A rental firm hires out warehouse machines and wants a driverless pallet stacker truck. It fetches loaded pallets from the floor, carries them along fixed routes and sets them on racks. Customers change often. Units get knocked, and are driven by people who have had ten minutes of instruction. They must survive bumps, be easy to repair, and let staff drive, steer and lift by hand when the automation is off.

The truck works indoors on smooth concrete, at 5 to 40 °C. It must satisfy ISO 3691-4 for driverless trucks. It enters open-bottomed pallets of 800 x 1200 and 1000 x 1200 mm from the short side, through openings 100 mm high and at least 227 mm wide, either side of a 145 mm centre block. One person must be able to exchange the battery using a roller trolley.

The firm's 24 V charging stations stand beside the truck. Their three sprung contacts point upward and work at 330 to 340 mm above the floor: plus and minus 110 mm apart, pilot between.

It is a middle-priced machine; 200 are needed a year. The maker has a general machinery works for sheet, plate, machining, welding, painting and assembly, with outside suppliers of castings, forgings, plastics, rubber, gears, hydraulics and electronics.

| Need | Target or limit |
|---|---|
| Rated load | 1400 kg, centred 600 mm from the fork face |
| Lift | 2924 mm |
| Speed, laden | at least 5 km/h |
| Full laden lift | within 25 s |
| Ramp, laden | 5 % |
| Stop from full speed, laden | within 2 m |
| Work per charge, driving half the time with 20 full lifts an hour | at least 3.5 h |
| Width | at most 1050 mm |
| Length | at most 2350 mm |
| Height, forks down | at most 2600 mm |
| Mass with battery | at most 1450 kg |

## Design

**Getting under the pallet**

The load decides the layout. A counterbalanced truck has 1400 kg about 0.75 m ahead of its front axle, or 1050 kg m. At the 1450 kg limit its own centre must lie 0.72 m behind that axle just to balance, and about 1 m with a 1.4 margin. Forks take 1150 mm of the 2350 mm length, so the body is too short. The truck needs support legs.

Legs outside a 1000 mm pallet make it about 1200 mm wide, over the limit. So I put them under the forks, which the open pallets allow. Each fork is 180 mm wide, 560 mm over both, and stands 86 mm high when lowered. That leaves 14 mm under the pallet's boards.

Everything in those 86 mm is tight. The leg is 48 mm deep, 30 mm off the floor, with 2 mm between its top and the fork plate. The load wheels stand 1379 mm behind the drive axle and take 1400 × 1252 / 1379 = 1271 kg of payload. With about a third of the truck's 1280 kg, that is 850 kg a wheel, or 8.3 kN. In the 125 x 48 mm leg, 8.3 kN × 751 mm gives 130 MPa. Under battery and mast it deepens to 100 mm, where it is welded to the chassis, and the stress there is 37 MPa. Solid S355 plate does this; a hollow leg of the same height would be weaker.

The fork is a 6 mm pressed channel that drops over the leg. On its own it would see about 258 MPa at the heel. A 16 x 40 mm bar inside each web acts as a lower flange and brings that to 88 MPa. The wheel opening in the top starts 662 mm out, where little of the moment is left, so the heel stays the worst place. It is welded, and its fatigue life must still be worked out.

**Three metres of lift from a truck under 2.6 m**

A single-stage mast would stand over 3 m high. Two stages close to 1990 mm. A third would add rails and rollers to save height I don't need.

Two 40 mm plungers lift the inner mast 1462 mm. Two leaf chains double this to 2924 mm at the forks, so no cylinder is longer than the closed mast. With about 130 kg of carriage and 160 kg of inner mast, the plungers carry 2 × 1530 + 160 = 3220 kg, or 31.6 kN. Over 2513 mm² that is 126 bar, and the relief valve opens at 160 bar. A pump of 12 l/min raises the forks at 159 mm/s: 18.4 s for the full lift. Each rod carries 16 kN, and would buckle at about 94 kN over its 1.66 m of free length. Hose-burst valves sit directly in the cylinder bases.

The rails are 111 x 50 x 15 mm channels. Payload and plungers bend the outer pair with 13.7 kN × 678 mm + 27.5 kN × 92 mm = 11.8 kN m, about 80 MPa. Each upper roller also presses on its flange with 13.7 × 0.77 / 0.39 / 2 = 13.5 kN; the flange's own bending is not calculated yet. Rollers of 80 mm run with 1 mm of play. At full lift the upper one's centre is still 33 mm below the outer rail's end. Each chain carries 7.5 kN and breaks at 67 kN.

**One wheel drives and steers**

The drive wheel sits left of centre and a castor right of it. Motor, gearbox and wheel turn together in a slewing ring, so the transmission needs no joint. At 2830 rpm, 19:78 and 10:50 gears (20.5:1) and a 230 mm tyre give 6 km/h.

On the level, 2 % rolling resistance is 526 N, or 60 N m at the wheel. A 5 % ramp raises this to 212 N m. The motor gives 150 N m continuously and 450 N m for short periods, so ramps must be short. The 16 N m spring-applied brake gives 16 × 20.5 / 0.115 = 2.85 kN. On dry concrete, where the tyre can hold that force, it stops 2680 kg in 1.3 m, or about 1.8 m with 0.3 s of reaction. Down a 5 % ramp 1.31 kN of that force only holds the truck back, and from 6 km/h it would need 2.9 m. So when the wheel drives the motor, the inverter must slow the truck to 4 km/h, from which it stops in about 1.4 m. That limit has still to be set.

Turning the wheel on the spot takes about 0.6 × 5.5 kN × 22.5 mm = 74 N m. The steering gearmotor gives 38 × 5 × 0.95 = 180 N m. Two fixed blocks stop the steering at ±90°. For driving by hand there is a tiller with an angle sensor under its post. It has no link to the wheel, so it can stand in the middle of the nose.

**Battery, eyes and wiring**

The duty needs about 23 A for driving, 17 A for lifting and 10 A for electronics, averaged over the hour. Four fifths of 250 Ah lasts 4 h. At 5 °C lead cells hold about 15 % less, which leaves 3.4 h, so larger cells and a tray for them must be worked out. The mass limit allows lead cells, which suit the price, and their weight helps the drive wheel grip. Set lengthwise, the 780 mm tray would add over half a metre and break the length limit. It lies across the truck and rolls out to the right. The charging contacts are on the tray, so a fresh battery brings its own. A contactor keeps the plus contact dead away from the station.

The navigation lidar stands on a tower, above the closed mast. A floor scanner sweeps the half circle ahead. Scanner, bumper and stop buttons drop two contactors in series, which cuts all three drives and closes the brake.

The motor leads rise close to the steering axis, where they mostly twist. The fork sensors' lead runs over a third pulley with a spring tensioner. Two draw-wire encoders compare forks and inner mast, so slack chains are noticed.

**Building two hundred a year**

Plate is laser-cut, or flame-cut for the thick legs, so each part needs only a drawing, and is welded into a chassis, a mast and a carriage. The large front cover is thermoformed ABS, because an injection tool that size would not pay back. Small grips and buttons are moulded, since they need sockets and bosses. The gear case is sand-cast iron, bored afterwards. Motors, bearings, bevel gears, wheels, power pack and controllers are bought.

The chassis comes first, then power pack and electrics, then the drive unit from below. The complete mast is lowered in, shimmed and held by twelve M12 screws: 13.7 × 0.77 / 0.56 / 6 = 3.1 kN each. Battery, covers, tiller and control box follow. For rental knocks, an 8 mm steel guard plate carries the bumper, and it and the side panels unscrew separately.

**Check against the brief**

| Target | Verdict |
|---|---|
| 1400 kg at 600 mm | legs, rods and chains met by calculation; forks and rails not shown until heel welds and roller flanges are calculated; load wheels not met until they are doubled, their longer openings calculated, and both tested; stability at full height not met until support wheels pass a tilt test |
| Lift 2924 mm | met, 2 × 1462 mm |
| 5 km/h | met by calculation on the level, 6 km/h; down a ramp only 4 km/h, so that it can stop in 2 m, which stays open until the firm agrees or the brake is stronger |
| Lift in 25 s | met by calculation, 18.4 s |
| 5 % ramp | short ramps met by calculation; motor heating to be tested |
| Stop in 2 m | to be tested, about 1.8 m expected on the level, and 1.4 m down a ramp, once the inverter keeps to 4 km/h there |
| 3.5 h per charge | to be tested, about 4 h expected when warm; missed at 5 °C, about 3.4 h, until the battery is larger |
| Width 1050 mm | met, 950 mm; support wheels will add to this and must stay within 1050 mm |
| Length 2350 mm | met, 2100 mm |
| Height 2600 mm | met, about 2323 mm over the screw heads |
| Mass 1450 kg | about 1280 kg estimated; to be weighed with the larger battery and the four changes below, which add to it |
| Pallet entry | met, with 14 mm above the forks and at least 19.5 mm beside them |
| Charging contacts | met on new tyres, 335.5 mm high and 110 mm apart; a wear limit that keeps them above 330 mm must be worked out |
| Battery exchange, hand driving | to be tested |
| ISO 3691-4 | not met until the truck is stable at full height and the other three changes below are built in; then to be tested |
| Knocks, repair, 5 to 40 °C | not shown; bump tests, timed repairs and runs at both temperatures are needed |
| Middle price | not costed; parts and labour must be priced for 200 a year |

The weakest point is sideways stability. With the full load raised, and its own centre 0.6 m above the forks, the common centre of mass is about 2.4 m high and 0.2 m from the tipping line, or 5°. I estimate that flexing legs multiply any lean by 2.7, which leaves about 2° of floor tilt. I expect to rate the truck below 1400 kg at full height. That misses the brief, so each side needs a support wheel beside the mast, within the 1050 mm allowed. Its place and springing must be worked out so that on any ramp or dip the drive wheel keeps the load it needs to brake, and 1400 kg proved at full height on a tilt table.

The load wheels use 850 kg of their 900 kg rating. A load 50 mm off centre adds 167 kg to one of them, and hard braking forks first adds more, so that wheel is overloaded. Each leg needs two wheels in line on a rocker, so that both carry. The rocker's tilt in a dip and the strength of the longer openings in leg and fork must be worked out. Castor and drive wheel are both unsprung; a dip in the floor costs grip. As only the drive wheel brakes, the castor must be sprung, yet stiff enough for the tilt table. No safety scanner looks past the fork tips, so the truck keeps to 0.3 m/s forks first and in tight turns. That slows every pick-up, but saves scanners that have no protected place on legs this low. Slow forks can still pin someone against a rack, so one safety scanner high on the mast must look past the tips over a low load, and one low on the body under a raised load; their places and inputs must be worked out, and both views tested. A load 1.2 m high still hides anyone crouching behind it, so each truck goes out on hire with yellow floor tape, and its instructions tell whoever sets up the routes to mark off the floor at each rack before the first automatic run at every new customer.

The model that follows has none of these four changes yet: support wheels, doubled load wheels, sprung castor and the two scanners. Each protects people, so no truck should be hired out before all four are built in and tested.

design.py (build123d, millimetres) builds the pieces and their assembly, and ends with product, the parts list, where each made piece names the folder of its shop programs. Its other words: bodies: what moves as one, the first standing still; joins: how the copies of a body hold; joints: a tree, each at 0 in the pose drawn; stops: copies that meet at the end of a range; loops: pins that close a linkage; couples: gears, screws, belts and cables; rolls: how it runs on the floor; cables: drawn only; order: each copy with the way it comes from, and how far; show: about six seconds of the product at work; along: threaded on before the wire is fixed; carries: the load of its use; yearly: how many are made in a year; spec: the ratings, loads, sizes and flows of such a product; drives: what moves each axis; tools: tool points with their payload. Part 1 of 6:

FILE: design.py
"""Driverless pallet stacker: 1400 kg at 600 mm, lifted 2924 mm. x runs across, y from the nose to the fork tips, z up from the floor."""

from functools import cache
from math import acos, atan2, copysign, cos, degrees, hypot, pi, radians, sin, sqrt, tan

from build123d import *


# Fasteners and fits. Machine screws have a locking patch on their thread, which is not drawn
CLEARANCE = {3: 3.4, 4: 4.5, 5: 5.5, 6: 6.6, 8: 9, 10: 11, 12: 13.5, 16: 17.5}
PITCH = {3: 0.5, 4: 0.7, 5: 0.8, 6: 1, 8: 1.25, 10: 1.5, 12: 1.75, 16: 2, 18: 1}
CAP_HEAD = {3: (5.5, 2.5), 4: (7, 3), 5: (8.5, 4), 6: (10, 5), 8: (13, 6), 10: (16, 8), 12: (18, 10), 16: (24, 14)}  # diameter, key
BUTTON_HEAD = {3: (5.7, 2), 4: (7.6, 2.5), 5: (9.5, 3), 6: (10.5, 4), 8: (14, 5), 10: (17.5, 6), 12: (21, 8)}
SUNK_HEAD = 2.24
CIRCLIPS = {25: (23.9, 1.2), 35: (33, 1.5)}  # DIN 471: groove, thickness
CIRCLIP_LUGS = {25: (4.4, 3, 2, 4.2), 35: (5.6, 3.9, 2.5, 5)}  # lug height, back width, plier hole, gap
B6204, B6205, SHEAVE = (20, 47, 14), (25, 52, 15), (25, 47, 30)  # bore, outside, width
T32203, T30206 = (17, 40, 17.25, 16, 14, 12), (30, 62, 17.25, 16, 14, 14)  # bore, outside, width, cone, cup, contact angle
CLINCH = {4: (5.4, 7.9, 2), 5: (6.4, 8.7, 2), 6: (8.7, 11, 4)}  # self-clinching nuts: hole, body, height
GROMMET_HOLE, DUCT_HOLE, WASHER_T, CABLE_GLAND = 12, 25, 1.6, 20
PANEL_HOLE, PANEL_THREAD, SENSOR_THREAD, SENSOR_LENGTH = 22.3, 22, 18, 70  # IEC 60947-5 buttons and M18 x 1 sensors
SLIP, PRESS, RING_FIT, KEY_PLAY, LEAD_IN, PILOT, BACKLASH = 0.04, 0.04, 0.02, 0.06, 0.5, 3.3, 0.06  # backlash in modules

# Main sizes
HALF, BODY_TOP, GROUND_GAP, SILL = 400, 900, 30, 120
DRIVE_X, DRIVE_Y, DRIVE_TRACK, WHEELBASE, LOAD_TRACK = -238, 223, 530, 1379, 380
CASTOR_X, LOAD_Y, LEG_X = DRIVE_X + DRIVE_TRACK, DRIVE_Y + WHEELBASE, LOAD_TRACK / 2
MAST_TOP, FULL_LIFT, LIFT = 1990, 2924, 80  # LIFT is the carrying height at which the truck is drawn
STROKE, RAISED = FULL_LIFT / 2, LIFT / 2
PAYLOAD, LOAD_CENTRE = 1400, 600

# Chassis
FRAME_T, FRAME_FRONT, FRAME_BACK, FRAME_NOTCH = 15, 368, 820, (740, 165)
INSIDE = HALF - FRAME_T
BAY_Y, BAY_Z, BAY_CORNER = (443, 661), (160, 815), 30  # the battery's compartment and its side windows
WALL_T, WALL_TOP = 12, 892  # bulkheads
WALL_FRONT, WALL_BACK, BAY_MID = BAY_Y[0] - WALL_T, BAY_Y[1] + WALL_T, sum(BAY_Y) / 2
SKIRT_T, SKIRT_TOP, SKIRT_HALF, SKIRT_BOW, SKIRT_SLOPE, SKIRT_CORNER = 8, 270, 397, 850, 15, 110
DECK_Z, DECK_T, DECK_FRONT, REGISTER = 340, 20, 150, 3
DECK_TOP = DECK_Z + DECK_T
WEB_XS, SHELF_Z = (-74, 164), SKIRT_TOP - WALL_T
DECK_HOSE_WAY, DECK_CABLE_WAY, DECK_WAY_D = (45, 330), (45, 215), 80
HOSE_X, HOSE_WAY_X, HOSE_HOLE, TUNNEL_Z, HARNESS_Z, WAY_D = 104, 93, 32, 85, 855, 44
LEG_W, LEG_H, CHEEK_T, WHEEL_SLOT, TOE_END, TOE_SLANT = 125, 48, 15, 116, 1830, 45
LEG_ROOT_TOP, HAUNCH_YS, HAUNCH_R = 130, (745, 828), 80
LEG_TOP, FLOOR_TOP = GROUND_GAP + LEG_H, LEG_ROOT_TOP + WALL_T
LOAD_WHEEL_D, LOAD_CORE_D, LOAD_WHEEL_W, AXLE_PIN = 85, 65, 85, 5
CASTOR_D, CASTOR_W, CASTOR_TRAIL, CASTOR_HEIGHT, CASTOR_PLATE, CASTOR_HOLES = 150, 50, 32, 191, (140, 110, 8), (105, 80)
SHIM_T, SEAT_T, SEAT_W, COLUMN = 2, 15, 120, (60, 60, 5, 10)
SEAT_Z = CASTOR_HEIGHT + SHIM_T

# Guard, bumper and floor scanner
GUARD_T, GUARD_HALF, GUARD_FRONT, GUARD_BACK, GUARD_BOW, GUARD_SLOPE, GUARD_CORNER = 8, 450, -50, 868, 1200, 11, 130
GUARD_Z, BAND_T, BAND_Z, BUMPER_T, BUMPER_LEAD_Z = SILL - GUARD_T, 5, 35, 25, 60
GUARD_FRAME_YS, GUARD_WEB_Y = (405, 600, 720), 75
SHIELD_T, SHIELD_TOP, SHIELD_WINDOW = 3, 245, (176, 204)
SCAN_SLIT_X, SCAN_SLIT_ZS = 172, (170, 184)
SHIELD_PATH = [(-232, 27), (-118, -23, 250), (0, -46, 400), (118, -23, 250), (232, 27)]
SCANNER_Y, SCANNER_W, SCANNER_H = -5, 90, 80
SCANNER_SCREWS = [(30, 0), (-30, 0)]

# Front cover: the right half of its control net, row by row from the skirt up: columns across, y of each, height, and its rise toward the side
COVER_WALL, COVER_TOP, COVER_HALF, COVER_TOP_HALF, KNEE_Z = 4, 905, 394, 368, 520
DASH_Y, DASH_Z, DASH_LEAN = 158, 765, 20  # the floor of the instrument recess
LOW_COLUMNS = (45, 110, 170, 205, 235, 300, 365, 412)
SILL_COLUMNS = (45, 110, 185, 200, 228, 290, 352, 398)
BROW_COLUMNS = (45, 130, 262, 276, 300, 325, 355, 388)
RISE = (0, 0, 0.05, 0.12, 0.2, 0.45, 0.8, 1)
COVER_SECTIONS = 64
RECESS = None  # a net point on the recess floor
COVER_NET = [
    (LOW_COLUMNS, (138, 80, 22, 27, 34, 51, 78, 168), 255, 0),
    (LOW_COLUMNS, (138, 84, 28, 32, 39, 55, 82, 170), 340, 50),
    (LOW_COLUMNS, (138, 86, 30, 34, 41, 57, 84, 171), 362, 52),
    (LOW_COLUMNS, (138, 94, 48, 50, 56, 70, 92, 172), 376, 52),
    (LOW_COLUMNS, (138, 112, 102, 102, 104, 110, 120, 173), 412, 42),
    (LOW_COLUMNS, (136, 112, 105, 105, 107, 113, 123, 174), 470, 20),
    (LOW_COLUMNS, (130, 112, 108, 109, 111, 117, 127, 175), 525, 0),
    (LOW_COLUMNS, (128, 114, 112, 113, 115, 123, 138, 190), 580, 0),
    (SILL_COLUMNS, (134, 128, 129, 130, 133, 145, 168, 222), 725, 0),
    (SILL_COLUMNS, (136, 132, 133, 134, 137, 149, 173, 227), 745, 0),
    (SILL_COLUMNS, (RECESS, RECESS, RECESS, RECESS, 142, 155, 179, 233), 765, 0),
    (SILL_COLUMNS, (RECESS, RECESS, RECESS, RECESS, 146, 159, 183, 237), 780, 0),
    (BROW_COLUMNS, (RECESS, RECESS, RECESS, RECESS, 184, 194, 212, 256), 860, 0),
    (BROW_COLUMNS, (RECESS, RECESS, RECESS, RECESS, 199, 207, 224, 264), 895, 0),
    (BROW_COLUMNS, (RECESS, RECESS, RECESS, RECESS, 220, 230, 246, 280), 920, 0),
]
COWL_ROWS = [(272, 181, 1), (281, 156, 2), (295, 132, 3), (315, 110, 5), (332, 92, 8), (340, 80, 13)]  # z, half width, y of the nose
DASH_WINDOW = [(180, 786, 30), (250, 862, 12)]
COVER_SCREWS = [(120, 115), (-120, 115)]  # on the recess floor
HOOK_AT, HOOK_TURN, HOOK_LEAN, HOOK_T, HOOK_H, HOOK_DROP = (265, 47), 15.6, 2.7, 8, 44, 8
COWL_WALL, COWL_BACK, COWL_SCREWS = 2.5, 146, [(120, 85), (-120, 85)]

# Side panels, dash and battery lid
PANEL_T, PANEL_FRONT, PANEL_FOLD, PANEL_FLAP = 3, 140, 16, (14, 90)
PANEL_CREASE = (160, 338)  # y of the fold at the knee and at the top
PANEL_SCREWS = [(308, 186), (308, 753)]
DASH_T, DASH_HALF, DASH_FOOT, GASKET_T, SOFT_WASHER = 3, 262, 770, 2, 1.5
DASH_TOP = WALL_TOP + DASH_T
DASH_SCREW_XS = (-290, -100, 100, 290)
KEY_AT, GAUGE_AT, ISOLATOR_AT, GAUGE_D = (112, 62), (182, 66), (-150, 62), 40
GAUGE_L, ISOLATOR_STUDS = 40, (28, 55)
HINGE_Y, HINGE_X, HINGE, HINGE_HOLES, HINGE_LEAF, HINGE_AXIS, LID_BACK = 472, 200, 50, 30, 4, 6, 648
LEDGE = (600, 25, 8)  # under the lid's free edge
BATTERY_STOP = (10, 120, 40)  # in the left window
LATCH_X, LATCH_LUG_W, LATCH_THREAD, LATCH_PIN, LATCH_TRAVEL, CATCH_T = 342, 50, (20, 33), 12, 12, 8
TRACK, TRACK_WALL, TRACK_GAUGE, TRACK_ROLLER, TRACK_PITCH, TRACK_SCREW_X = (760, 36, 22), 2.5, 130, 18, 50, 325  # the battery's roller bed

# Battery: twelve 2 PzS 250 cells, IEC 60254-2, in a tray as long as the bay
TRAY, TRAY_WALL, CELL, CELLS = (780, 212, 627), 5, (47, 198, 570), 12
TRAY_Z = FLOOR_TOP + TRACK[2]
TRAY_TOP, CELL_TOP = TRAY_Z + TRAY[2], TRAY_Z + TRAY_WALL + CELL[2]
POST_Y, POST_H, PLUG_AT, PLUG = 60, 18, (60, 830), (100, 44)
POST_FUSE, FUSE_STUDS = (36, 70, 18), {"main": (0, 15), "charge": (0, -20)}
SOCKET_L, PLUG_L, PLUG_POLES, PLUG_PILOT = 40, 75, 34, (40, -12)  # DIN 43589 connector for 320 A
CHARGE_BLOCK, CHARGE_Z, CHARGE_SCREWS = (180, 145, 35), 412, [(60, 40), (-60, 40)]
CHARGE_CONTACTS = (-55, 55, 0)  # plus, minus and pilot
CONTACT_STAND, CHARGE_WAY, CHARGE_POCKET, CHARGE_RECESS = 21, (0, -28), (140, 48, 31), (13, 14)
CONTACT_THREAD, CONTACT_L, CONTACT_NUT_H, CABLE_LUG_T, CABLE_LUG_L = 8, 40, 6.8, 1.5, 24
CONTACT_WALL = (CHARGE_BLOCK[1] - CHARGE_POCKET[1]) / 2 + CHARGE_WAY[1]
APRON_T, APRON_DROP, CHARGE_SHELF_Z = 3, 60, 640

# Tiller, in its own frame about the tilt axis
TILLER_Y, PIVOT_Z, TILLER_LEAN, TILT = 62, 402, 3, 90
HOUSING_H, HOUSING_D, HOUSING_PCD, HOUSING_THREAD, SWING_SENSOR_H, SWING_SENSOR_PCD = 64, 86, 69, (8, 18), 18, 58
TURRET_D, TURRET_Z, POST_END, POST_BORE = 88, (343, 353), 232, 14
HUB_LOCK = 4  # set screw in each sensor's hub
SWING_STOP, SWING_STOP_Y, STOP_RIM_H = (20, 12, 8), -35, 7
LUG_T, LUG_GAP, LUG_ROOT, LUG_SHOULDER, PIVOT_D, BUSH_D = 12, 16, 14, 32, 16, 18
SPRING_FOOT, SPRING_HEAD, SPRING_PIN = (-16, -14), (2, 200), 8
SPRING_LENGTH = hypot(SPRING_HEAD[0] - SPRING_FOOT[0], SPRING_HEAD[1] - SPRING_FOOT[1])
FOOT_ROWS = [(14, 100, 76, 12), (28, 93, 73, 13), (45, 80, 63, 14), (63, 73, 53, 15)]  # z, width, depth, corner
FOOT_HEEL, FOOT_PLAY, PIVOT_LOCK_X = -32, 0.4, -35
TILT_SWITCH_AT, TILT_SWITCH, TILT_CAM_YS, TILT_CAM_DEPTH = (17, -17), (8, 16), (14, 26), 4
ARM, ARM_Z, ARM_SCREW_Z = (70, 50, 2, 14), (63, 520), 498
TRUNK_ROWS = [(512, 70, 50, 14), (550, 73, 53, 16), (580, 86, 58, 20), (612, 112, 60, 24)]

# Tiller head, in its own frame; y = 0 is the parting of its casting and mouldings
HEAD_Z, HEAD_LEAN, HEAD_SEAT, HEAD_GAP, HEAD_WALL, KNOB_WALL, DRAFT, SOCKET_DRAFT = 580, 12, 24, 0.5, 3, 2.5, 1, 0.6
HORN_NET = [(16, -6, 26), (58, 14, 26), (106, 34, 23), (152, 58, 20), (175, 102, 17), (174, 145, 14.5), (152, 173, 14), (100, 175, 14), (40, 175, 14)]  # control points: x, z, half width
HORN_DEPTH, HORN_SECTIONS = 27, 24
GRIP_SEAM, POD_SEAT = [(120, 90), (200, 160), (200, 320)], [(40, HEAD_SEAT), (62, 72)]
POD_ROWS = [(HEAD_SEAT + HEAD_GAP, 68, 52, 18), (60, 85, 65, 22), (130, 96, 76, 22), (212, 92, 72, 18)]
MODULE, MODULE_Z, THROTTLE_AT, THROTTLE_SQUARE, BUTTERFLY_X, BUTTERFLY_W = (70, 48, 56), 150, (-17, 199), 6, 49, 28
BUTTERFLY = [(-30, -30, 7), (11, -9, 9), (14, 26, 7), (-20, 14, 14)]
BELLY, BELLY_Z, BELLY_TRAVEL, BELLY_SQUARE = (88, 70, 32), 216, 3, 12
POD_SCREW, NECK_SCREW, GRIP_SCREW, GRIP_ROOT = (26, 138), (20, 44), (164, 150), (171, 128)
TONGUE_W, TONGUE_T, SPIGOT_L, BOSS_D, WELL_D, WELL_FLOOR, GRIP_PILOT = 11, 6, 45, 8, 8.6, 2.5, 2.8
LEAD_WAY_Z, LEAD_WAYS = -50, [(26, (-10, 20)), (52, (3, 30))]  # cored from above and from below
HEAD_BUTTONS = [(15, 110), (-15, 110), (0, 84)]  # lift, lower and horn
BUTTON_Y, BUTTON_WELL, BUTTON_THREAD, BUTTON_DEPTH, BUTTON_D, BUTTON_TRAVEL = 29, 22, (16, 15), 26, 12, 2.5

# Drive unit, about its steering axis
TYRE_D, TYRE_W, RIM_D, WHEEL_DISC, WHEEL_PCD, WHEEL_BOLTS, HUB_FLANGE = 230, 90, 180, (-33, -23), 80, 5, 12
AXLE_Z, LAY_X = TYRE_D / 2, 75
HELIX, HELICAL_MODULE, MOTOR_TEETH, LAY_TEETH, MESH_Z, LAY_FACE, MOTOR_FACE = 14, 1.5, 19, 78, 258, 18, 20
BEVEL_MODULE, BEVEL_TEETH, CROWN_TEETH, BEVEL_FACE, BEVEL_SHIFT = 2.5, 10, 50, 18, 0.4
SNOUT_X, CUP_X, CHAMBER_X, CASE_FACE, CHAMBER_R, CASE_FLANGE_R, SEAL = -3, 10, 40, 104, 66, 85, (30, 52, 7)
COVER_T, COVER_SPIGOT, COVER_PCD, COVER_BOLTS = 10, 136, 154, 8
RING_LEAD, RING_LEAD_ANGLE = 2.5, 20  # ISO 3601-2 lead-in for the cover's O-ring
OIL_THREAD, DRAIN_AT, FILLER_WALL, FILLER_SEAT = 10, (0, -53), 8, 20
BREATHER_Z, BREATHER_SEAT, AIR_WAY, MOTOR_SEAL = 269, 12, (4, 36), (25, 40, 7)
CROWN_XS, CROWN_HUB, HUB_XS, SHAFT_XS = (44, 62), (48, 15), (-41, -6), (-57, 103)
TAPER, TAPER_X, HUB_D, HUB_SEAT, HUB_WASHER = 1 / 10, -5, 60, 28, 3
SPLINE_MODULE, CROWN_SPLINES, SPLINE_PLAY = 1, 34, 0.15
LAY_KEY, PINION_KEY, BRAKE_KEY, STEER_KEY, HUB_KEY = (5, 5, 25), (5, 5, 14), (6, 6, 14), (5, 5, 32), (6, 6, 25)  # DIN 6885: width, height, length
PAN_Z, PAN_FLOOR, CASE_TOP, PAN_R, NECK_R, LAY_CUPS = 237, 246, 278, 65, 27, (200, 221.5)
NECK_HALF, NECK_TAPER, NECK_FILLET = 72, 3, 6  # the neck reaches under the pan's walls, which carry the wheel's load
PAN_OUTLINE = [(-58, -50, 12), (20, -77, 20), (106, -88, 14), (124, -46), (124, 46), (106, 88, 14), (20, 77, 20), (-58, 50, 12), (-60, 0)]
CASE_SCREWS = [(x, y * s) for x, y in ((-44, 38), (24, 63), (95, 73)) for s in (1, -1)]
PINION_ROOM, NECK_BORE, LAY_HUB_D, LAY_SHIM = 50, 37, 26, 0.5
NOSE_RELIEF = (82, 1)  # diameter, depth: the motor seats on the slewing ring, and its nose hangs clear of the case
LAY_SHOULDER, LAY_COLLAR, CONE_INSET = LAY_CUPS[0] - T32203[4], LAY_CUPS[0] - T32203[2] - LAY_SHIM, T32203[2] - T32203[3]
RETAINER_D, RETAINER_T, RETAINER_Z, RETAINER_THREAD = 76, 4, 244, (5, 17)
RETAINER_SEAT, RETAINER_SCREWS = (RETAINER_D + 1, RETAINER_Z - 0.2), [(x, y) for x in (12, -12) for y in (29, -29)]
CASE_DOWELS, DOWEL_SEAT, CASE_THREAD, COVER_THREAD = [(-12, 53), (-12, -53)], (8, 14), (10, 27), (6, 15)  # diameter, depth
DOWEL_SLIP_D = DOWEL_SEAT[0] + SLIP  # the dowels are pressed into the case, and slip into lid and steering gear
CASE_LID_T, NOSE_D, MOTOR_D, MOTOR_FLANGE, MOTOR_TOP, MOTOR_BORE = 15, 80, 160, 16, 590, 14
BRAKE_H, BRAKE_PCD, BRAKE_BORE, ENCODER_H, ENCODER_PCD = 48, 112, 20, 24, 48
TERMINAL_Y, TERMINAL_Z, PHASE_PITCH = 94, 580, 20
STEER_MODULE, RING_TEETH, STEER_TEETH, RING_FACE, RING_RELIEF, STEER_FACE, STEER_BORE, STEER_HUB = 3, 90, 18, 20, 3, 20, 16, (32, 36)
RING_Z, STEER_ANGLES, STEER_PCD, STEER_PILOT, STEER_FLANGE = CASE_TOP + CASE_LID_T, (60, 120), 82, 50, 10
STEER_Z, STEER_MOTOR_H, ANGLE_SENSOR_H, SWEEP_D = RING_Z + 1, 235, 70, 306
SLEW, SLEW_INNER_PCD, SLEW_OUTER_PCD, SLEW_BOLTS = (160, 280, 28), 184, 254, 6
SLEW_TOP, REGISTER_D = DECK_Z + REGISTER, SLEW[1] + 2 * SLIP
SLEW_Z = SLEW_TOP - SLEW[2]
DECK_BORE, FINGER_T, FINGER_W, STOP_BLOCK_XS = 226, 10, 20, (104, 135)  # the steering's hard stops

# Mast
MAST_Y, RAIL_W, RAIL_H, RAIL_T, RAIL_GAP = 797, 111, 50, 15, 3
RAIL_FRONT, RAIL_BACK = MAST_Y - RAIL_W / 2, MAST_Y + RAIL_W / 2
OUTER_X, INNER_X, ROLLER_PLATE_X = (INSIDE - SHIM_T - k * (RAIL_H + RAIL_GAP) for k in range(3))
PLATE_T, RAIL_BOLT_Y = 20, MAST_Y - 26  # the bolts stand beside the thrust pads' track
MAST_SHIM_ZS, MAST_BOLT_ROW, MAST_BOLT_HOLE = (250, 810), (-50, 0, 50), 16
MAST_BOLTS = [(RAIL_BOLT_Y, z + step) for z in MAST_SHIM_ZS for step in MAST_BOLT_ROW]
OUTER_Z, INNER_Z = (30, 1960), (35, MAST_TOP - PLATE_T)
ROLLER, RACE_W, ROLLER_SEAT, STUB_SPIGOT, STUB_END = (35, 80, 34), 24, 7, (16, 7), 35.5
STUB_HOLE, DRILL_POINT = STUB_SPIGOT[1] + LEAD_IN, 118
PAD_D, PAD_SEAT, PAD_SHIM, SIDE_PLAY = 22, 8, 1, 0.5
# A plain channel has no outer track for a head roller, so both pairs ride on the inner mast, with wide treads
MAST_ROLLER_ZS, CARRIAGE_ROLLER_ZS = (75, 465), (80, 465)
BRIDGE_Y, BRIDGE_ZS, BAR_ZS, BAR_H, BAR_T = 658, (905, 1470), (1490, 1660), 100, 10
BAR_BEND, ANCHOR_BAR_T, ANCHOR_BAR_BEND = 34, 15, 50  # outside radii; the lower bar is the thicker one
TIE, TIE_ZS, LIMIT_X, LIMIT_L = (12, 100), (198, 430), 100, 80  # at the limit switch the upper tie has the pump slowed and the lower one stopped
CYLINDER_X, CYLINDER_Y, CHAIN_X, CHAIN_D = 270, 705, 215, 14
DUCT_AT, DUCT, WIRE_AT, WIRE_GUARD = (-90, 698), (40, 40, 2, 4), (-35, 705), (25, 2)
PULLEY_PITCH, PULLEY_Z, PULLEY_W, PULLEY_SHIM, PULLEY_PLAY, PULLEY_LUG_T, PULLEY_LUG_R = 100, 1890, 34, 4, 1, 12, 30
LEAD_X, LEAD_D, LEAD_R, LEAD_FLANGE_R, LEAD_LOOP_Z = 50, 6, 62, 76, 1540  # the fork sensors' lead
TENSIONER_REACH, TENSIONER_STROKE, TENSIONER_CLAMP, TENSIONER_STUD = 22, 100, (185, 205), (8, 12)
PULLEY_Y, PULLEY_XS = CYLINDER_Y + PULLEY_PITCH / 2, (CHAIN_X, -CHAIN_X, LEAD_X)
TENSIONER_AT = (LEAD_X + TENSIONER_REACH, PULLEY_Y - LEAD_R)
PULLEY_SPAN, PULLEY_PIN_D = SHEAVE[2] + 2 * (PULLEY_SHIM + PULLEY_LUG_T) + PULLEY_PLAY, SHEAVE[0] - SLIP
CHAIN_PITCH, CHAIN_LINKS, ANCHOR_EYE, NUT_H = 15.875, 7, 50, 14.8  # leaf chain LH 1044
SCREEN_T, SCREEN_HALF, SCREEN_SCREW_X = 4, 340, 190

# Lift cylinders, from their foot
ROD_D, TUBE_D, TUBE_WALL, BASE_H, BASE_SPIGOT, GUIDE_H = 40, 60, 5, 56, 6, 30
WELD_GROOVE, TUBE_PLAY = 4, 3
COLLAR_D, COLLAR_SOCKET, GLAND_L, GLAND_HEAD, GLAND_SEAT, GLAND_THREAD = 70, 10, 50, 14, 56, 60
FOOT_TOP, ROD_Z = LEG_ROOT_TOP + PLATE_T, BASE_H + BASE_SPIGOT + GUIDE_H
GLAND_Z, PORT_Z, PORT_FLAT, PORT_THREAD, VALVE_L = ROD_Z + STROKE, 36, 27, 14, 30
OIL_WAY, PORT_SEAT, PORT_DEPTH, FOOT_THREAD, GUIDE_FLATS, GLAND_RELIEF, WIPER_H = 9, 24, 16, 21, 44, (18, 23), 5
BLEED_BAND, BLEED_THREAD, BLEED_SEAT, BLEED_TURN = 10, 6, 12, 50
ROD_LENGTH, ROD_SEAL_Z, GLAND_RING_Z = INNER_Z[1] - FOOT_TOP - ROD_Z, 38, 8

# Carriage and forks, as lowered
FORK_FACE, FORK_L, FORK_W, FORK_H, FORK_T, FORK_TOP, FORK_BEND = 875, 1150, 180, 71, 6, 86, 14
FORK_TIP, NOSE_ANGLE, NOSE_T, NOSE_H, NOSE_RAMP = 160, 16, 5, 35, 120
FORK_FOOT, HEEL_BAR, HEEL_SLANT = FORK_TOP - FORK_H, (16, 700, 40), 60
FORK_THROAT = FORK_W - 2 * (FORK_T + HEEL_BAR[0])
CARRIAGE_HALF, CARRIAGE_TOP, CARRIAGE_TIE_ZS, CARRIAGE_FRONT = 390, 520, (140, 235), 772
RIB_X = LEG_X - (FORK_THROAT + PLATE_T) / 2
PALLET_SENSOR_Z = FORK_TOP + 14  # the boards of an EN 13698 pallet reach 44 above the forks
LEAD_TUBE, LEAD_TUBE_END, LEAD_NOTCH = (12, 1.5), 1815, (35, 20)
LEAD_TUBE_X, LEAD_TUBE_Z = LEG_X - FORK_W / 2 + FORK_T + LEAD_TUBE[0] / 2, FORK_FOOT + HEEL_BAR[2] + LEAD_TUBE[0] / 2
LEAD_TUBE_BORE = LEAD_TUBE[0] - 2 * LEAD_TUBE[1]
CARRIAGE_Y = FORK_FACE - PLATE_T

# Control box, sensor tower and lidar
BOX_HALF, BOX_FRONT, BOX_BACK, BOX_Z, BOX_T, BOX_COVER_T = 330, 430, 645, (1460, 1770), 5, 2
BOX_PATH = [(-BOX_HALF, BOX_BACK), (-BOX_HALF, 462, 40), (-165, BOX_FRONT, 20), (165, BOX_FRONT, 20), (BOX_HALF, 462, 40), (BOX_HALF, BOX_BACK)]
BOX_COVER_SCREWS = [(618, 1500), (618, 1730)]
BOX_BOLTS, BRACKET_T, BRACKET_BOLTS = [(300, 1500), (300, 1725)], 8, [(RAIL_BOLT_Y, z) for z in (1380, 1540, 1700)]
HARNESS_IN_Z, FORK_LEAD_Z = 1608, 1644
SCREEN_Z, SCREEN_BEZEL, SCREEN_CUTOUT, SCREEN_GLASS, SCREEN_DEPTH = 1607, (274, 193), (261, 180), (226, 134), 42
BEZEL_T, STEM_L, STEM_GRIP, CONTACT_DEPTH, LIDAR_BODY = 7, 20, 8, 47, 95
STOP_BUTTON_AT, SIDE_LAMP_AT = (540, 1532), (570, 1722)
BEACON_AT, ANTENNA_AT = (210, 560), (286, 598)
TOWER_HALF, TOWER_T, TOWER_Y, TOWER_BROW, TOWER_TOP = 100, 3, (245, 580), 1840, 1980
TOWER_SCREWS, TOWER_WAY, TOWER_WAY_D, TOWER_FLOOR_T = [(x, y) for x in (70, -70) for y in (455, 550)], (0, 500), 60, 8
CAMERA_Z, CAMERA_CUTOUT, CAMERA_BEZEL, CAMERA_SCREW_X, CAMERA_DEPTH = 1803, (150, 36), (182, 50, 10), 83, 50
LAMP_UP_SLOPE, LAMP_STAND, LAMP_D, LAMP_L, LAMP_DIP, LAMP_SCREW_X, LAMP_WAY = 66, 58, 84, 56, 20, 18, (0, 95)
LIDAR_Y, LIDAR_POST, LIDAR_SEAT_Z, LIDAR_PLATE, LIDAR_W, LIDAR_HOLES = 458, (80, 80, 3, 6), 2150, (192, 172, 5), 106, 94
PILLAR_D, PILLAR_L, PILLAR_GRID = 10, 160, (172, 152)

# Electrical units: place; width, height and depth; terminals as (x, way) on the top or bottom and (x, y) on the face
EAR, EAR_T, TERMINAL_DEPTH, TERMINAL_H, TOP, BOTTOM = 12, 4, 30, 10, "top", "bottom"
BOARD_PLATE_X, BOARD_PLATE_Z, BOARD_PLATE_T = (-378, 182), (410, 795), 8
BOARD_PLATE_SCREWS = [(-245, 430), (-360, 775), (165, 570), (165, 775)]
INVERTER = ((-250, 680), (200, 150, 70), {"U": (-8, TOP), "V": (12, TOP), "W": (32, TOP), "minus": (68, TOP), "plus": (88, TOP), "brake": (-35, TOP), "encoder": (-55, TOP), "bus": (20, BOTTOM)})
CLEAT_Z, CLEAT_T, CLEAT_SCREW_XS, CLEAT_LEADS = 778, 12, (-322, -198), {"U": 10, "V": 10, "W": 10, "brake": 5, "encoder": 5}
STEER_CONTROLLER = ((-40, 480), (110, 100, 50), {"supply": (28, TOP), "motor": (-30, 25), "sensor": (-30, -25), "bus": (30, 25)})
PUMP_CONTROLLER = ((105, 480), (110, 120, 60), {"plus": (-30, 35), "minus": (-30, -10), "motor plus": (5, 35), "motor minus": (40, 35), "bus": (35, -25)})
CONVERTER = ((140, 290), (70, 110, 45), {"in": (-15, -35), "out": (15, -35)})
CONTACTORS = [((x, 680), (56, 80, 70), {"upper": (0, TOP), "lower": (0, BOTTOM), "coil": (0, -20)}) for x in (142, 54)]
CHARGE_CONTACTOR = ((336, 485), (50, 60, 50), {"in": (-12, TOP), "pilot": (12, TOP), "out": (-12, 10), "coil": (12, -12)})
FUSE_BOX = ((-48, 680), (96, 80, 55), {"plus": (0, TOP), "tap": (36, TOP), "traction": (-36, TOP), "steering": (36, BOTTOM), "control": (0, BOTTOM), "pump": (34, 5),
                                       "minus": (-5, 22), "traction minus": (-32, -15), "pump minus": (6, -22)})
HORN = ((135, 200), (56, 60, 45), {"in": (0, 5)})
IO_SOCKETS = ("tiller", "swing", "scanner", "bumper", "height", "horn", "key", "gauge", "charge", "tilt", "pump", "supply", "steering", "inverter", "valve", "coil 1", "coil 2", "harness")
IO_MODULE = ((275, 205), (160, 60, 40), {name: (k % 9 * 17 - 68, k // 9 * 28 - 14) for k, name in enumerate(IO_SOCKETS)})
JUNCTION_BOX = ((LEAD_X, PULLEY_Y + LEAD_R), (80, 60, 45), {})
HEIGHT_ENCODER = ((-50, 782), (70, 40, 75), {"wire": (0, 0), "bus": (-15, BOTTOM), "link": (15, BOTTOM)})
MAST_ENCODER = (WIRE_AT, (70, 40, 60), {"wire": (0, 0), "link": (22, 0)})
ENCODER_SHELF_TOP, LINK_WAY = GROUND_GAP + 8, (40, CYLINDER_Y)
COMPUTER = ((150, 1560), (190, 140, 62), {"network": (-75, TOP), "screen": (-50, TOP), "antenna": (75, TOP), "supply": (-25, TOP)})
DIN_X, DIN_Z, DIN_H, DIN_SCREW_XS = (-280, -20), 1530, 7.5, (-268, -32)  # TH 35 rail, IEC 60715
SAFETY_CONTROLLER = ((-195, DIN_Z), (112, 96, 80), {"harness": (35, 25), "left stop": (-40, -10), "right stop": (0, -30), "forks": (40, TOP), "limit": (20, TOP), "computer": (0, TOP), "switch": (-20, TOP), "board": (-40, TOP)})
ETHERNET_SWITCH = ((-100, DIN_Z), (60, 96, 60), {"lidar": (-15, 30), "camera": (15, 30), "computer": (15, 5), "safety": (-15, 5)})
BOARD_AT, BOARD, BOARD_HOLES, STANDOFF = (-210, 1690), (110, 70, 1.6), (100, 60), 12
BOARD_PLUGS = {"left lamp": (-36, 22), "left beacon": (-18, 22), "spot": (0, 22), "right beacon": (18, 22), "right lamp": (36, 22), "in": (-25, -24)}
PACK_AT, MANIFOLD, MANIFOLD_Z, PACK_MOUNT, PACK_SCREW_PITCH = (285, 361), (130, 120, 70), 590, 10, 82
PUMP_FLANGE, TIE_BOLT_GRID = 8, (104, 102)
PUMP_MOTOR, PUMP_STUDS, TANK, PACK_PORT_YS, PACK_PORT_L, VALVE_COIL = (114, 190), [(34, 225), (-34, 225)], (186, 150, 218), (-17, -45), 22, (38, 62)


# ---------------------------------------------------------------- sketches and features that many pieces share
CUT, KEEP = Mode.SUBTRACT, Mode.INTERSECT
FOOTED = (Align.CENTER, Align.CENTER, Align.MIN)
RIGHT, LEFT, BACK, FRONT, UP, DOWN = (1, 0, 0), (-1, 0, 0), (0, 1, 0), (0, -1, 0), (0, 0, 1), (0, 0, -1)
SIDES = (1, -1)


def plan(z=0):
    """Sketch plane (x, y), facing up."""
    return Plane.XY.offset(z)


def side(x=0):
    """Sketch plane (y, z), facing right."""
    return Plane.YZ.offset(x)


def front(y=0):
    """Sketch plane (x, z), facing the nose."""
    return Plane.XZ.offset(-y)


def polar(radius, angle):
    return radius * cos(radians(angle)), radius * sin(radians(angle))


def circle_of(diameter, count, start=0):
    return [polar(diameter / 2, start + 360 * k / count) for k in range(count)]


def grid(across, along, at=(0, 0)):
    return [(at[0] + i * across / 2, at[1] + j * along / 2) for i in SIDES for j in SIDES]


def mirrored(corners):
    """The right half of an outline or pattern, followed by its left half."""
    return [*corners, *[(-c[0], *c[1:]) for c in reversed(corners) if c[0]]]


def outline(plane, corners):
    """A polygon; a third number rounds that corner."""
    with BuildSketch(plane) as sketch:
        turning = sum(a[0] * b[1] - a[1] * b[0] for a, b in zip(corners, [*corners[1:], corners[0]]))
        Polygon(*[c[:2] for c in (corners if turning > 0 else corners[::-1])], align=None)
        for u, v, radius in (c for c in corners if len(c) == 3 and c[2]):
            fillet(sketch.vertices().sort_by_distance((u, v, 0))[0], radius)
    return sketch.sketch


def window(plane, us, vs, radius=0):
    return outline(plane, [(us[0], vs[0], radius), (us[1], vs[0], radius), (us[1], vs[1], radius), (us[0], vs[1], radius)])


def span(size, middle=0):
    return middle - size / 2, middle + size / 2


def inset(path, by):
    """An open path moved to its left, with its corner radii changed to suit."""
    ways = [(Vector(b[:2]) - Vector(a[:2])).normalized() for a, b in zip(path, path[1:])]
    moved = []
    for corner, before, after in zip(path, [ways[0], *ways], [*ways, ways[-1]]):
        spot = Vector(corner[:2]) + Vector(UP).cross(before + after) * (by / (1 + before.dot(after)))
        moved.append((spot.X, spot.Y, *[r - by * copysign(1, before.cross(after).Z) for r in corner[2:]]))
    return moved


def strip(plane, path, thickness):
    """The section of a bent sheet, which lies to the left of the path."""
    return outline(plane, [*path, *inset(path, thickness)[::-1]])


def faired(points, degree):
    """The smooth curve that has these control points."""
    spans = len(points) - degree
    return Edge.make_bspline(points, [*[0] * degree, *range(spans + 1), *[spans] * degree], degree)


def half_section(corners):
    """(radius, z) corners of a round piece."""
    return outline(Plane.XZ, corners)


def rounds(plane, spots, diameter, height, mode=Mode.ADD):
    """Round bosses that stand on a plane."""
    with Locations(plane), Locations(*spots):
        Cylinder(diameter / 2, height, align=FOOTED, mode=mode)


def holes(plane, spots, diameter, depth):
    """Holes from a plane into the piece behind it."""
    rounds(plane.offset(-depth), spots, diameter, depth, CUT)


def drafted(plane, spots, diameter, height, draft=DRAFT, mode=Mode.ADD):
    """Moulded bosses and wells, which widen away from a plane."""
    with Locations(plane), Locations(*spots):
        Cone(diameter / 2, diameter / 2 + height * tan(radians(draft)), height, align=FOOTED, mode=mode)


def sunk_holes(plane, spots, size, depth):
    """Clearance holes for ISO 10642 heads."""
    with Locations(plane), Locations(*spots):
        CounterSinkHole(CLEARANCE[size] / 2, SUNK_HEAD * size / 2, depth, 90)


def facing(spot, way):
    return Plane(origin=spot, z_dir=way)


CENTRE = [(0, 0)]


def nose(half, nose_y, bow, slope, corner, back):
    """A path in plan round the drive end: two sides, two corners and a bowed front."""
    apex = nose_y - bow * (1 / cos(radians(slope)) - 1)
    shoulder = apex + half * tan(radians(slope))
    return [(-half, back), (-half, shoulder, corner), (0, apex, bow), (half, shoulder, corner), (half, back)]


def box_tube(section, length):
    width, depth, wall, corner = section
    with BuildPart() as tube:
        with BuildSketch():
            RectangleRounded(width, depth, corner)
            RectangleRounded(width - 2 * wall, depth - 2 * wall, corner - wall, mode=CUT)
        extrude(amount=length)
    return tube.part


def ring(bore, outside, length):
    with BuildPart() as tube:
        Cylinder(outside / 2, length, align=FOOTED)
        Hole(bore / 2)
    return tube.part


def turned(corners):
    with BuildPart() as piece:
        revolve(half_section(corners))
    return piece.part


def rounded_rows(rows, plane=Plane.XY):
    return [window(plane.offset(z), span(width), span(depth), corner) for z, width, depth, corner in rows]


def keyway(bore, key):
    """DIN 6885 hub keyway toward +x."""
    return window(plan(), (0, keyway_reach(bore, key)), span(key[0] + KEY_PLAY))


def keyway_reach(bore, key):
    return bore / 2 + {5: 2.3, 6: 2.8}[key[0]]


def key_floor(shaft, key):
    return shaft / 2 - {5: 3, 6: 3.5}[key[0]]


def key_shape(shaft, key, z):
    """A round-ended key on the floor of its seat, toward +x."""
    with BuildSketch(side(key_floor(shaft, key))) as sketch:
        with Locations((0, z)):
            SlotOverall(key[2], key[0], rotation=90)
    return sketch.sketch


def flank(module, teeth, backlash, helix=0, shift=0):
    """(radius, half angle in degrees) from the root to the tip of a 20 degree involute tooth."""
    lean = cos(radians(helix))
    pressure, pitch = atan2(tan(radians(20)), lean), module * teeth / 2 / lean
    base, root, tip = pitch * cos(pressure), pitch - (1.25 - shift) * module, pitch + (1 + shift) * module
    involute = lambda angle: tan(angle) - angle
    half = (pi / 2 + 2 * shift * tan(radians(20))) / teeth - backlash / 2 / pitch + involute(pressure)
    start = max(base, root + 0.25 * module)
    return [(r, degrees(half - involute(acos(min(1, base / r))))) for r in (root, *[start + (tip - start) * k / 4 for k in range(5)])]


def gear_section(plane, module, teeth, backlash, helix=0, turn=0, shift=0):
    points = flank(module, teeth, backlash, helix, shift)
    with BuildSketch(plane) as sketch:
        with BuildLine():
            for k in range(teeth):
                middle = turn + 360 * k / teeth
                rising, falling = [[polar(r, middle + s * half) for r, half in points] for s in (-1, 1)]
                for edge in (rising, falling):
                    Line(*edge[:2])
                    Spline(*edge[1:])
                Line(rising[-1], falling[-1])
                Line(falling[0], polar(points[0][0], middle + 360 / teeth - points[0][1]))
        make_face()
    return sketch.sketch


def helical_teeth(teeth, face, helix):
    """Centred on z = 0."""
    twist = degrees(2 * face * sin(radians(helix)) / (HELICAL_MODULE * teeth))
    section = gear_section(plan(-face / 2), HELICAL_MODULE, teeth, BACKLASH * HELICAL_MODULE, helix, -twist / 2)
    return Solid.extrude_linear_with_rotation(section.face(), (0, 0, -face / 2), (0, 0, face), twist)


# ---------------------------------------------------------------- chassis
SKIRT_PATH = nose(SKIRT_HALF, 0, SKIRT_BOW, SKIRT_SLOPE, SKIRT_CORNER, FRAME_FRONT)
GUARD_PATH = nose(GUARD_HALF, GUARD_FRONT, GUARD_BOW, GUARD_SLOPE, GUARD_CORNER, GUARD_BACK)
GUARD_SCREWS = [*mirrored([(HALF - FRAME_T / 2, y) for y in GUARD_FRAME_YS]), *[(x, GUARD_WEB_Y) for x in WEB_XS]]
PACK_SCREWS = [(x, MANIFOLD_Z + MANIFOLD[2] / 2) for x in span(PACK_SCREW_PITCH, PACK_AT[0])]
DRIVE = Pos(DRIVE_X, DRIVE_Y)
STEER_SHAFTS = [DRIVE * Rot(Z=angle) * Pos(STEER_MODULE * (RING_TEETH + STEER_TEETH) / 2, 0) for angle in STEER_ANGLES]
SLEW_OUTER_HOLES, SLEW_INNER_HOLES, STEER_HOLES = circle_of(SLEW_OUTER_PCD, SLEW_BOLTS, 30), circle_of(SLEW_INNER_PCD, SLEW_BOLTS), circle_of(STEER_PCD, 4, 45)
HOUSING_HOLES, SWING_SENSOR_HOLES = circle_of(HOUSING_PCD, 4, 45), circle_of(SWING_SENSOR_PCD, 2)


def ears(*units):
    """The two fixing holes of each electrical unit."""
    return [(x, at[1]) for at, size, *_ in units for x in span(size[0] + EAR, at[0])]


def side_frame(hand):
    (notch_y, notch_z), (sill, lintel) = FRAME_NOTCH, BAY_Z
    with BuildPart() as frame:
        extrude(outline(side(), [(FRAME_FRONT, SILL), (notch_y, SILL), (notch_y, notch_z, 10), (FRAME_BACK, notch_z, 10), (FRAME_BACK, BODY_TOP, 30), (FRAME_FRONT, BODY_TOP)]), FRAME_T)
        extrude(outline(side(), [(BAY_Y[0], sill, 2), (BAY_Y[1], sill, 2), (BAY_Y[1], lintel, BAY_CORNER), (BAY_Y[0], lintel, 2)]), FRAME_T, mode=CUT)
        holes(side(FRAME_T), MAST_BOLTS, MAST_BOLT_HOLE, FRAME_T)
        rounds(plan(SILL), [(FRAME_T / 2, y) for y in GUARD_FRAME_YS], 6, 18, CUT)
    return frame.part if hand > 0 else mirror(frame.part, Plane.YZ)


def make_right_frame():
    return side_frame(1)


def make_left_frame():
    return side_frame(-1)


FRONT_WAYS, REAR_WAYS = ([*[(x, TUNNEL_Z) for x in (*hose_xs, WIRE_AT[0])], (DUCT_AT[0], HARNESS_Z)] for hose_xs in (DECK_HOSE_WAY[:1], span(2 * HOSE_WAY_X)))
TRACK_SCREWS = grid(2 * TRACK_SCREW_X, TRACK_GAUGE)


def bulkhead_blank(ways):
    """Notched over the legs, with ways for hoses and harness"""
    with BuildSketch(front()) as sketch:
        add(window(plan(), span(2 * INSIDE), (GROUND_GAP, WALL_TOP)))
        with Locations(*mirrored([(LEG_X, GROUND_GAP)])):
            Rectangle(LEG_W + 1, 2 * (LEG_ROOT_TOP - GROUND_GAP), mode=CUT)
        with Locations(*ways):
            Circle(WAY_D / 2, mode=CUT)
    return sketch.sketch


def make_front_bulkhead():
    with BuildPart() as wall:
        extrude(bulkhead_blank(FRONT_WAYS), -WALL_T)
        extrude(window(front(), span(PLUG[0] + 1, PLUG_AT[0]), span(PLUG[1] + 1, PLUG_AT[1]), 3), -WALL_T, mode=CUT)
        holes(front(), BOARD_PLATE_SCREWS, 8, WALL_T)
        holes(front(), PACK_SCREWS, 10, WALL_T)
        holes(front(), ears((PLUG_AT, PLUG)), 5, WALL_T)
        holes(plan(WALL_TOP), [(x, WALL_T / 2) for x in DASH_SCREW_XS], 6, 15)
    return wall.part


def make_rear_bulkhead():
    with BuildPart() as wall:
        extrude(bulkhead_blank(REAR_WAYS), -WALL_T)
    return wall.part


def make_battery_floor():
    with BuildPart() as floor:
        extrude(window(plan(), span(2 * INSIDE), span(BAY_Y[1] - BAY_Y[0])), -WALL_T)
        holes(plan(), mirrored([(INSIDE - 70, 0)]), 30, WALL_T)  # acid drains
        holes(plan(), TRACK_SCREWS, 6, WALL_T)
    return floor.part


def make_skirt():
    with BuildPart() as skirt:
        extrude(strip(plan(SILL), SKIRT_PATH, SKIRT_T), SKIRT_TOP - SILL)
        notch = [(0, SKIRT_BOW), *mirrored([(SCANNER_W / 2 + 12, -10)])]
        extrude(outline(plan(SILL), notch), SCANNER_H + 6, mode=CUT)
        for s in SIDES:
            holes(facing((s * SKIRT_HALF, *PANEL_SCREWS[0]), (s, 0, 0)), CENTRE, 8, SKIRT_T)
    return skirt.part


def make_deck():
    with BuildPart() as deck:
        extrude(outline(plan(), [(INSIDE, WALL_FRONT), (INSIDE, DECK_FRONT + 20), (345, DECK_FRONT), (WEB_XS[0], DECK_FRONT), (WEB_XS[0], WALL_FRONT)]), -DECK_T)
        holes(plan(), [DECK_HOSE_WAY, DECK_CABLE_WAY], DECK_WAY_D, DECK_T)
        holes(plan(), ears(HORN, IO_MODULE, CONVERTER), 5, 12)
    return deck.part


def make_drive_plate():
    """Meets the deck over the left web. The slewing ring's register and the two bored pilot holes hold the steering gears' centre distance"""
    corners = [(WEB_XS[0], WALL_FRONT), (WEB_XS[0], DECK_FRONT), (-110, DECK_FRONT, 20), (-165, 78, 30), (-315, 78, 30), (-INSIDE, DECK_FRONT, 20), (-INSIDE, WALL_FRONT)]
    with BuildPart() as plate:
        extrude(outline(plan(), corners), -DECK_T)
        holes(Plane(DRIVE), CENTRE, DECK_BORE, DECK_T)
        rounds(Plane(DRIVE).offset(-DECK_T), CENTRE, REGISTER_D, REGISTER, CUT)
        holes(Plane(DRIVE), SLEW_OUTER_HOLES, CLEARANCE[10], DECK_T)
        for shaft in STEER_SHAFTS:
            holes(Plane(shaft), CENTRE, STEER_PILOT, DECK_T)
            holes(Plane(shaft), STEER_HOLES, 6, DECK_T)
    return plate.part


def make_web():
    with BuildPart() as web:
        extrude(outline(side(), [(30, SILL), (WALL_FRONT, SILL), (WALL_FRONT, DECK_Z), (DECK_FRONT, DECK_Z), (DECK_FRONT, SHELF_Z), (30, SHELF_Z)]), WALL_T / 2, both=True)
        extrude(window(side(), (250, 380), (180, 290), 30), WALL_T, both=True, mode=CUT)
        rounds(plan(SILL), [(0, GUARD_WEB_Y)], 6, 18, CUT)
    return web.part


def make_tiller_shelf():
    axis = Plane(Pos(0, TILLER_Y))
    with BuildPart() as shelf:
        extrude(outline(plan(), inset(SKIRT_PATH, SKIRT_T)), -WALL_T)
        extrude(window(plan(), span(370), (0, DECK_FRONT)), -WALL_T, mode=KEEP)
        holes(Plane(DRIVE), CENTRE, SWEEP_D, WALL_T)
        holes(axis, CENTRE, 42, WALL_T)
        sunk_holes(-axis.offset(-WALL_T), HOUSING_HOLES, HOUSING_THREAD[0], WALL_T)
        holes(axis, SWING_SENSOR_HOLES, 4, WALL_T)
        holes(plan(), COWL_SCREWS, CLEARANCE[4], WALL_T)
    return shelf.part


def make_castor_seat():
    with BuildPart() as seat:
        extrude(window(plan(), (WEB_XS[1] + WALL_T / 2 - CASTOR_X, SKIRT_HALF - SKIRT_T - CASTOR_X), span(SEAT_W)), SEAT_T)
        rounds(plan(), grid(*CASTOR_HOLES), 10, SEAT_T, CUT)
        rounds(plan(), CENTRE, 30, SEAT_T, CUT)
    return seat.part


def make_castor_column():
    return box_tube(COLUMN, DECK_Z - SEAT_Z - SEAT_T)


def make_castor_shim():
    with BuildPart() as shim:
        extrude(window(plan(), span(CASTOR_PLATE[0]), span(CASTOR_PLATE[1]), 10), SHIM_T)
        rounds(plan(), grid(*CASTOR_HOLES), CLEARANCE[10], SHIM_T, CUT)
    return shim.part


def make_panel_lug():
    reach = FRAME_FRONT - PANEL_SCREWS[1][0]
    with BuildPart() as lug:
        extrude(outline(side(), [(-16, -16, 8), (reach, -16), (reach, 16), (-16, 16, 8)]), SKIRT_T / 2, both=True)
        holes(side(SKIRT_T / 2), CENTRE, 8, SKIRT_T)
    return lug.part


def make_leg():
    """Twice as deep under battery and mast, where it is welded; the haunch runs out in a radius ahead of the forks"""
    end = LOAD_Y - WHEEL_SLOT / 2
    with BuildPart() as leg:
        extrude(outline(side(), [(WALL_FRONT, GROUND_GAP), (end, GROUND_GAP), (end, LEG_TOP), (HAUNCH_YS[1], LEG_TOP, HAUNCH_R), (HAUNCH_YS[0], LEG_ROOT_TOP), (WALL_FRONT, LEG_ROOT_TOP)]), LEG_W / 2, both=True)
    return leg.part


def make_encoder_shelf():
    (x, y), (width, depth, _), _ = HEIGHT_ENCODER
    with BuildPart() as shelf:
        extrude(window(plan(GROUND_GAP), span(width + 2 * EAR, x), (WALL_BACK, y + depth / 2)), ENCODER_SHELF_TOP - GROUND_GAP)
        holes(plan(ENCODER_SHELF_TOP), ears(HEIGHT_ENCODER), 5, ENCODER_SHELF_TOP)
    return shelf.part


def make_toe():
    start, slant = LOAD_Y + WHEEL_SLOT / 2, LEG_H / 2 * tan(radians(TOE_SLANT))
    with BuildPart() as toe:
        extrude(outline(side(), [(start, -LEG_H / 2), (TOE_END - slant, -LEG_H / 2), (TOE_END + slant, LEG_H / 2), (start, LEG_H / 2)]), LEG_W / 2, both=True)
    return toe.part


def make_wheel_cheek():
    with BuildPart() as cheek:
        extrude(outline(side(), mirrored([(25, 16, 20), (WHEEL_SLOT / 2, GROUND_GAP), (WHEEL_SLOT / 2, LEG_TOP)])), CHEEK_T / 2, both=True)
        holes(side(CHEEK_T / 2), [(0, LOAD_WHEEL_D / 2)], B6204[0] + 0.2, CHEEK_T)
        holes(plan(LEG_TOP), CENTRE, AXLE_PIN, LEG_TOP)
    return cheek.part


def make_string_guard():
    """Spaces the bearing from the cheek and keeps string off its seal"""
    bore, gap = B6204[0] / 2 + 0.1, (LEG_W - LOAD_WHEEL_W) / 2 - CHEEK_T - SIDE_PLAY
    return turned([(bore, 0), (14, 0), (14, 1.5), (25, 1.5), (25, gap), (bore, gap)])


def make_load_spacer():
    """Lies between the inner rings; its collar keeps it in line for the axle"""
    bore, half = B6204[0] / 2 + 0.25, LOAD_WHEEL_W / 2 - B6204[2]
    upper = [(B6204[1] / 2 - 4.5, 6), (13, 6), (13, half), (bore, half)]
    return turned([*upper, *[(r, -z) for r, z in reversed(upper)]])


def make_load_axle():
    with BuildPart() as axle:
        Cylinder((B6204[0] - SLIP) / 2, LEG_W - 1)
        chamfer(axle.edges().filter_by(GeomType.CIRCLE), 1)
        holes(side(B6204[0] / 2), [(0, (LEG_W - CHEEK_T) / 2)], AXLE_PIN, B6204[0])
    return axle.part

# ---------------------------------------------------------------- guard and covers
def make_guard_plate():
    inner = [(395, GUARD_BACK + 1), (395, FRAME_BACK), (INSIDE + 0.5, FRAME_BACK), (INSIDE + 0.5, FRAME_FRONT), (394, FRAME_FRONT), (394, 140, 60), (320, 66, 60)]
    tongue = [(185, 40, 10), (185, 125, 10), (-92, 125, 10), (-92, 30, 10)]
    with BuildPart() as plate:
        extrude(outline(plan(), GUARD_PATH), GUARD_T)
        extrude(outline(plan(), [*inner, *tongue, *mirrored(inner)[len(inner):]]), GUARD_T, mode=CUT)
        rounds(plan(), GUARD_SCREWS, CLEARANCE[6], GUARD_T, CUT)
        rounds(Plane(Pos(0, SCANNER_Y)), SCANNER_SCREWS, CLEARANCE[5], GUARD_T, CUT)
        rounds(plan(), COWL_SCREWS[:1], 16, GUARD_T, CUT)  # lets a driver up to the cowl's screw
    return plate.part


def make_guard_band():
    with BuildPart() as band:
        extrude(strip(plan(BAND_Z), GUARD_PATH, BAND_T), GUARD_Z - BAND_Z)
        holes(front(GUARD_FRONT - 1), [(0, BUMPER_LEAD_Z)], 11, BAND_T + 2)
    return band.part


def make_scanner_shield():
    """The slit beside the window lets the scanner sweep the half circle ahead of the skirt."""
    corner, wing = Vector(SHIELD_PATH[-1]), (Vector(SHIELD_PATH[-1]) - Vector(SHIELD_PATH[-2][:2])).normalized()
    slit_end = [corner + wing * ((SCAN_SLIT_X - corner.X) / wing.X) + Vector(UP).cross(wing) * reach for reach in (2 * SHIELD_T, GUARD_FRONT)]
    with BuildPart() as shield:
        extrude(strip(plan(SILL), SHIELD_PATH, SHIELD_T), SHIELD_TOP - SILL)
        centre = shield.edges().filter_by(GeomType.CIRCLE).sort_by(SortBy.RADIUS)[-1].arc_center
        extrude(outline(plan(SILL), [(0, centre.Y), *mirrored([(SHIELD_WINDOW[0] / 2, GUARD_FRONT)])]), SHIELD_WINDOW[1] - SILL, mode=CUT)
        extrude(outline(plan(SCAN_SLIT_ZS[0]), mirrored([(spot.X, spot.Y) for spot in slit_end])), SCAN_SLIT_ZS[1] - SCAN_SLIT_ZS[0], mode=CUT)
    return shield.part


def make_shield_cap():
    with BuildPart() as cap:
        extrude(outline(plan(), SHIELD_PATH), SHIELD_T)
        extrude(outline(plan(), inset(SKIRT_PATH, -1)), SHIELD_T, mode=CUT)
        extrude(window(plan(), span(420), (GUARD_FRONT, DECK_FRONT)), SHIELD_T, mode=KEEP)
    return cap.part


def side_panel(hand):
    """Its upper front corner folds in to meet the cover."""
    knee, top = Vector(0, PANEL_CREASE[0], KNEE_Z), Vector(0, PANEL_CREASE[1], BODY_TOP)
    length = (top - knee).length
    crease = Plane(origin=knee, x_dir=top - knee, z_dir=RIGHT)
    fold = Axis(knee - Vector(PANEL_T, 0, 0), knee - top)
    flap = Plane(crease.location * Pos(Z=-PANEL_T) * Rot(X=-PANEL_FOLD) * Pos(Z=PANEL_T))
    setback = PANEL_FLAP[1] * (PANEL_CREASE[1] - PANEL_CREASE[0]) / (BODY_TOP - KNEE_Z)
    with BuildPart() as panel:
        extrude(outline(side(), [(PANEL_FRONT, SILL + 1), (FRAME_FRONT - 2, SILL + 1), (FRAME_FRONT - 2, BODY_TOP), (top.Y, top.Z), (knee.Y, knee.Z), (PANEL_FRONT + 8, KNEE_Z)]), PANEL_T)
        revolve(window(Plane(crease.location * Rot(X=90)), (0, length), (0, PANEL_T)), fold, PANEL_FOLD)
        extrude(outline(flap, [(0, 0), (length, 0), (length - setback, PANEL_FLAP[1], 10), (0, PANEL_FLAP[0])]), PANEL_T)
        rounds(side(), PANEL_SCREWS, CLEARANCE[8], PANEL_T, CUT)
    return panel.part if hand > 0 else mirror(panel.part, Plane.YZ)


def make_right_panel():
    return side_panel(1)


def make_left_panel():
    return side_panel(-1)


DASH_PLANE = Plane(origin=(0, DASH_Y, DASH_Z), x_dir=RIGHT, z_dir=(0, *polar(1, 180 - DASH_LEAN)))


@cache
def cover_skin(depth=0):
    """The cover's surface, a little larger than its trim line, at a depth under the outside."""
    steps = [k / COVER_SECTIONS for k in range(COVER_SECTIONS + 1)]
    floor = lambda z: DASH_Y + (z - DASH_Z) * tan(radians(DASH_LEAN))
    net = [mirrored([(x, y or floor(z), z + rise * share) for x, y, share in zip(xs, ys, RISE)][::-1]) for xs, ys, z, rise in COVER_NET]
    columns = [faired(column, 2) for column in zip(*net)]
    rows = [faired([column @ step for column in columns], 3).positions(steps) for step in steps]
    slope = lambda line, k: line[min(k + 1, COVER_SECTIONS)] - line[max(k - 1, 0)]
    inward = lambda i, j: slope(rows[i], j).cross(slope([row[j] for row in rows], i)).normalized()
    points = [[spot + inward(i, j) * depth for j, spot in enumerate(row)] for i, row in enumerate(rows)]
    return Face.make_surface_from_array_of_points(points, tol=0.1, min_deg=3, max_deg=3)


def cover_trim():
    """The cover's rim as seen from the nose, notched over the cowl."""
    notch = [(half + 3, z + 1.5, 12) for z, half, _ in COWL_ROWS[:0:-1]]
    return mirrored([*notch, (COWL_ROWS[0][1] + 6, SKIRT_TOP), (COVER_HALF, SKIRT_TOP), (COVER_HALF, KNEE_Z), (COVER_TOP_HALF, COVER_TOP, 12)])


def make_front_cover():
    with BuildPart() as cover:
        extrude(outline(front(), cover_trim()), -FRAME_FRONT)
        extrude(outline(front(), mirrored(DASH_WINDOW)), -FRAME_FRONT, mode=CUT)
        extrude(cover_skin(), FRAME_FRONT, FRONT, mode=CUT)
        extrude(cover_skin(COVER_WALL), FRAME_FRONT, BACK, mode=CUT)
        holes(DASH_PLANE.offset(1), COVER_SCREWS, CLEARANCE[6], COVER_WALL + 2)
    return cover.part


DASH_FACE = DASH_PLANE.offset(-COVER_WALL - GASKET_T)
DASH_HINGE_HOLES, LID_HINGE_HOLES = (mirrored([(x, y) for x in span(HINGE_HOLES, HINGE_X)]) for y in span(HINGE_HOLES, HINGE_Y))


def make_cover_hook():
    """Bonded inside the front cover, it drops behind the skirt"""
    lean = HOOK_H * tan(radians(HOOK_LEAN))
    with BuildPart() as hook:
        extrude(outline(side(), [(0, 0), (3.5, 0), (3.5, 3 - HOOK_DROP), (6, -HOOK_DROP), (20, -HOOK_DROP), (20, 0), (lean + 9, HOOK_H), (lean, HOOK_H)]), HOOK_T / 2, both=True)
    return hook.part
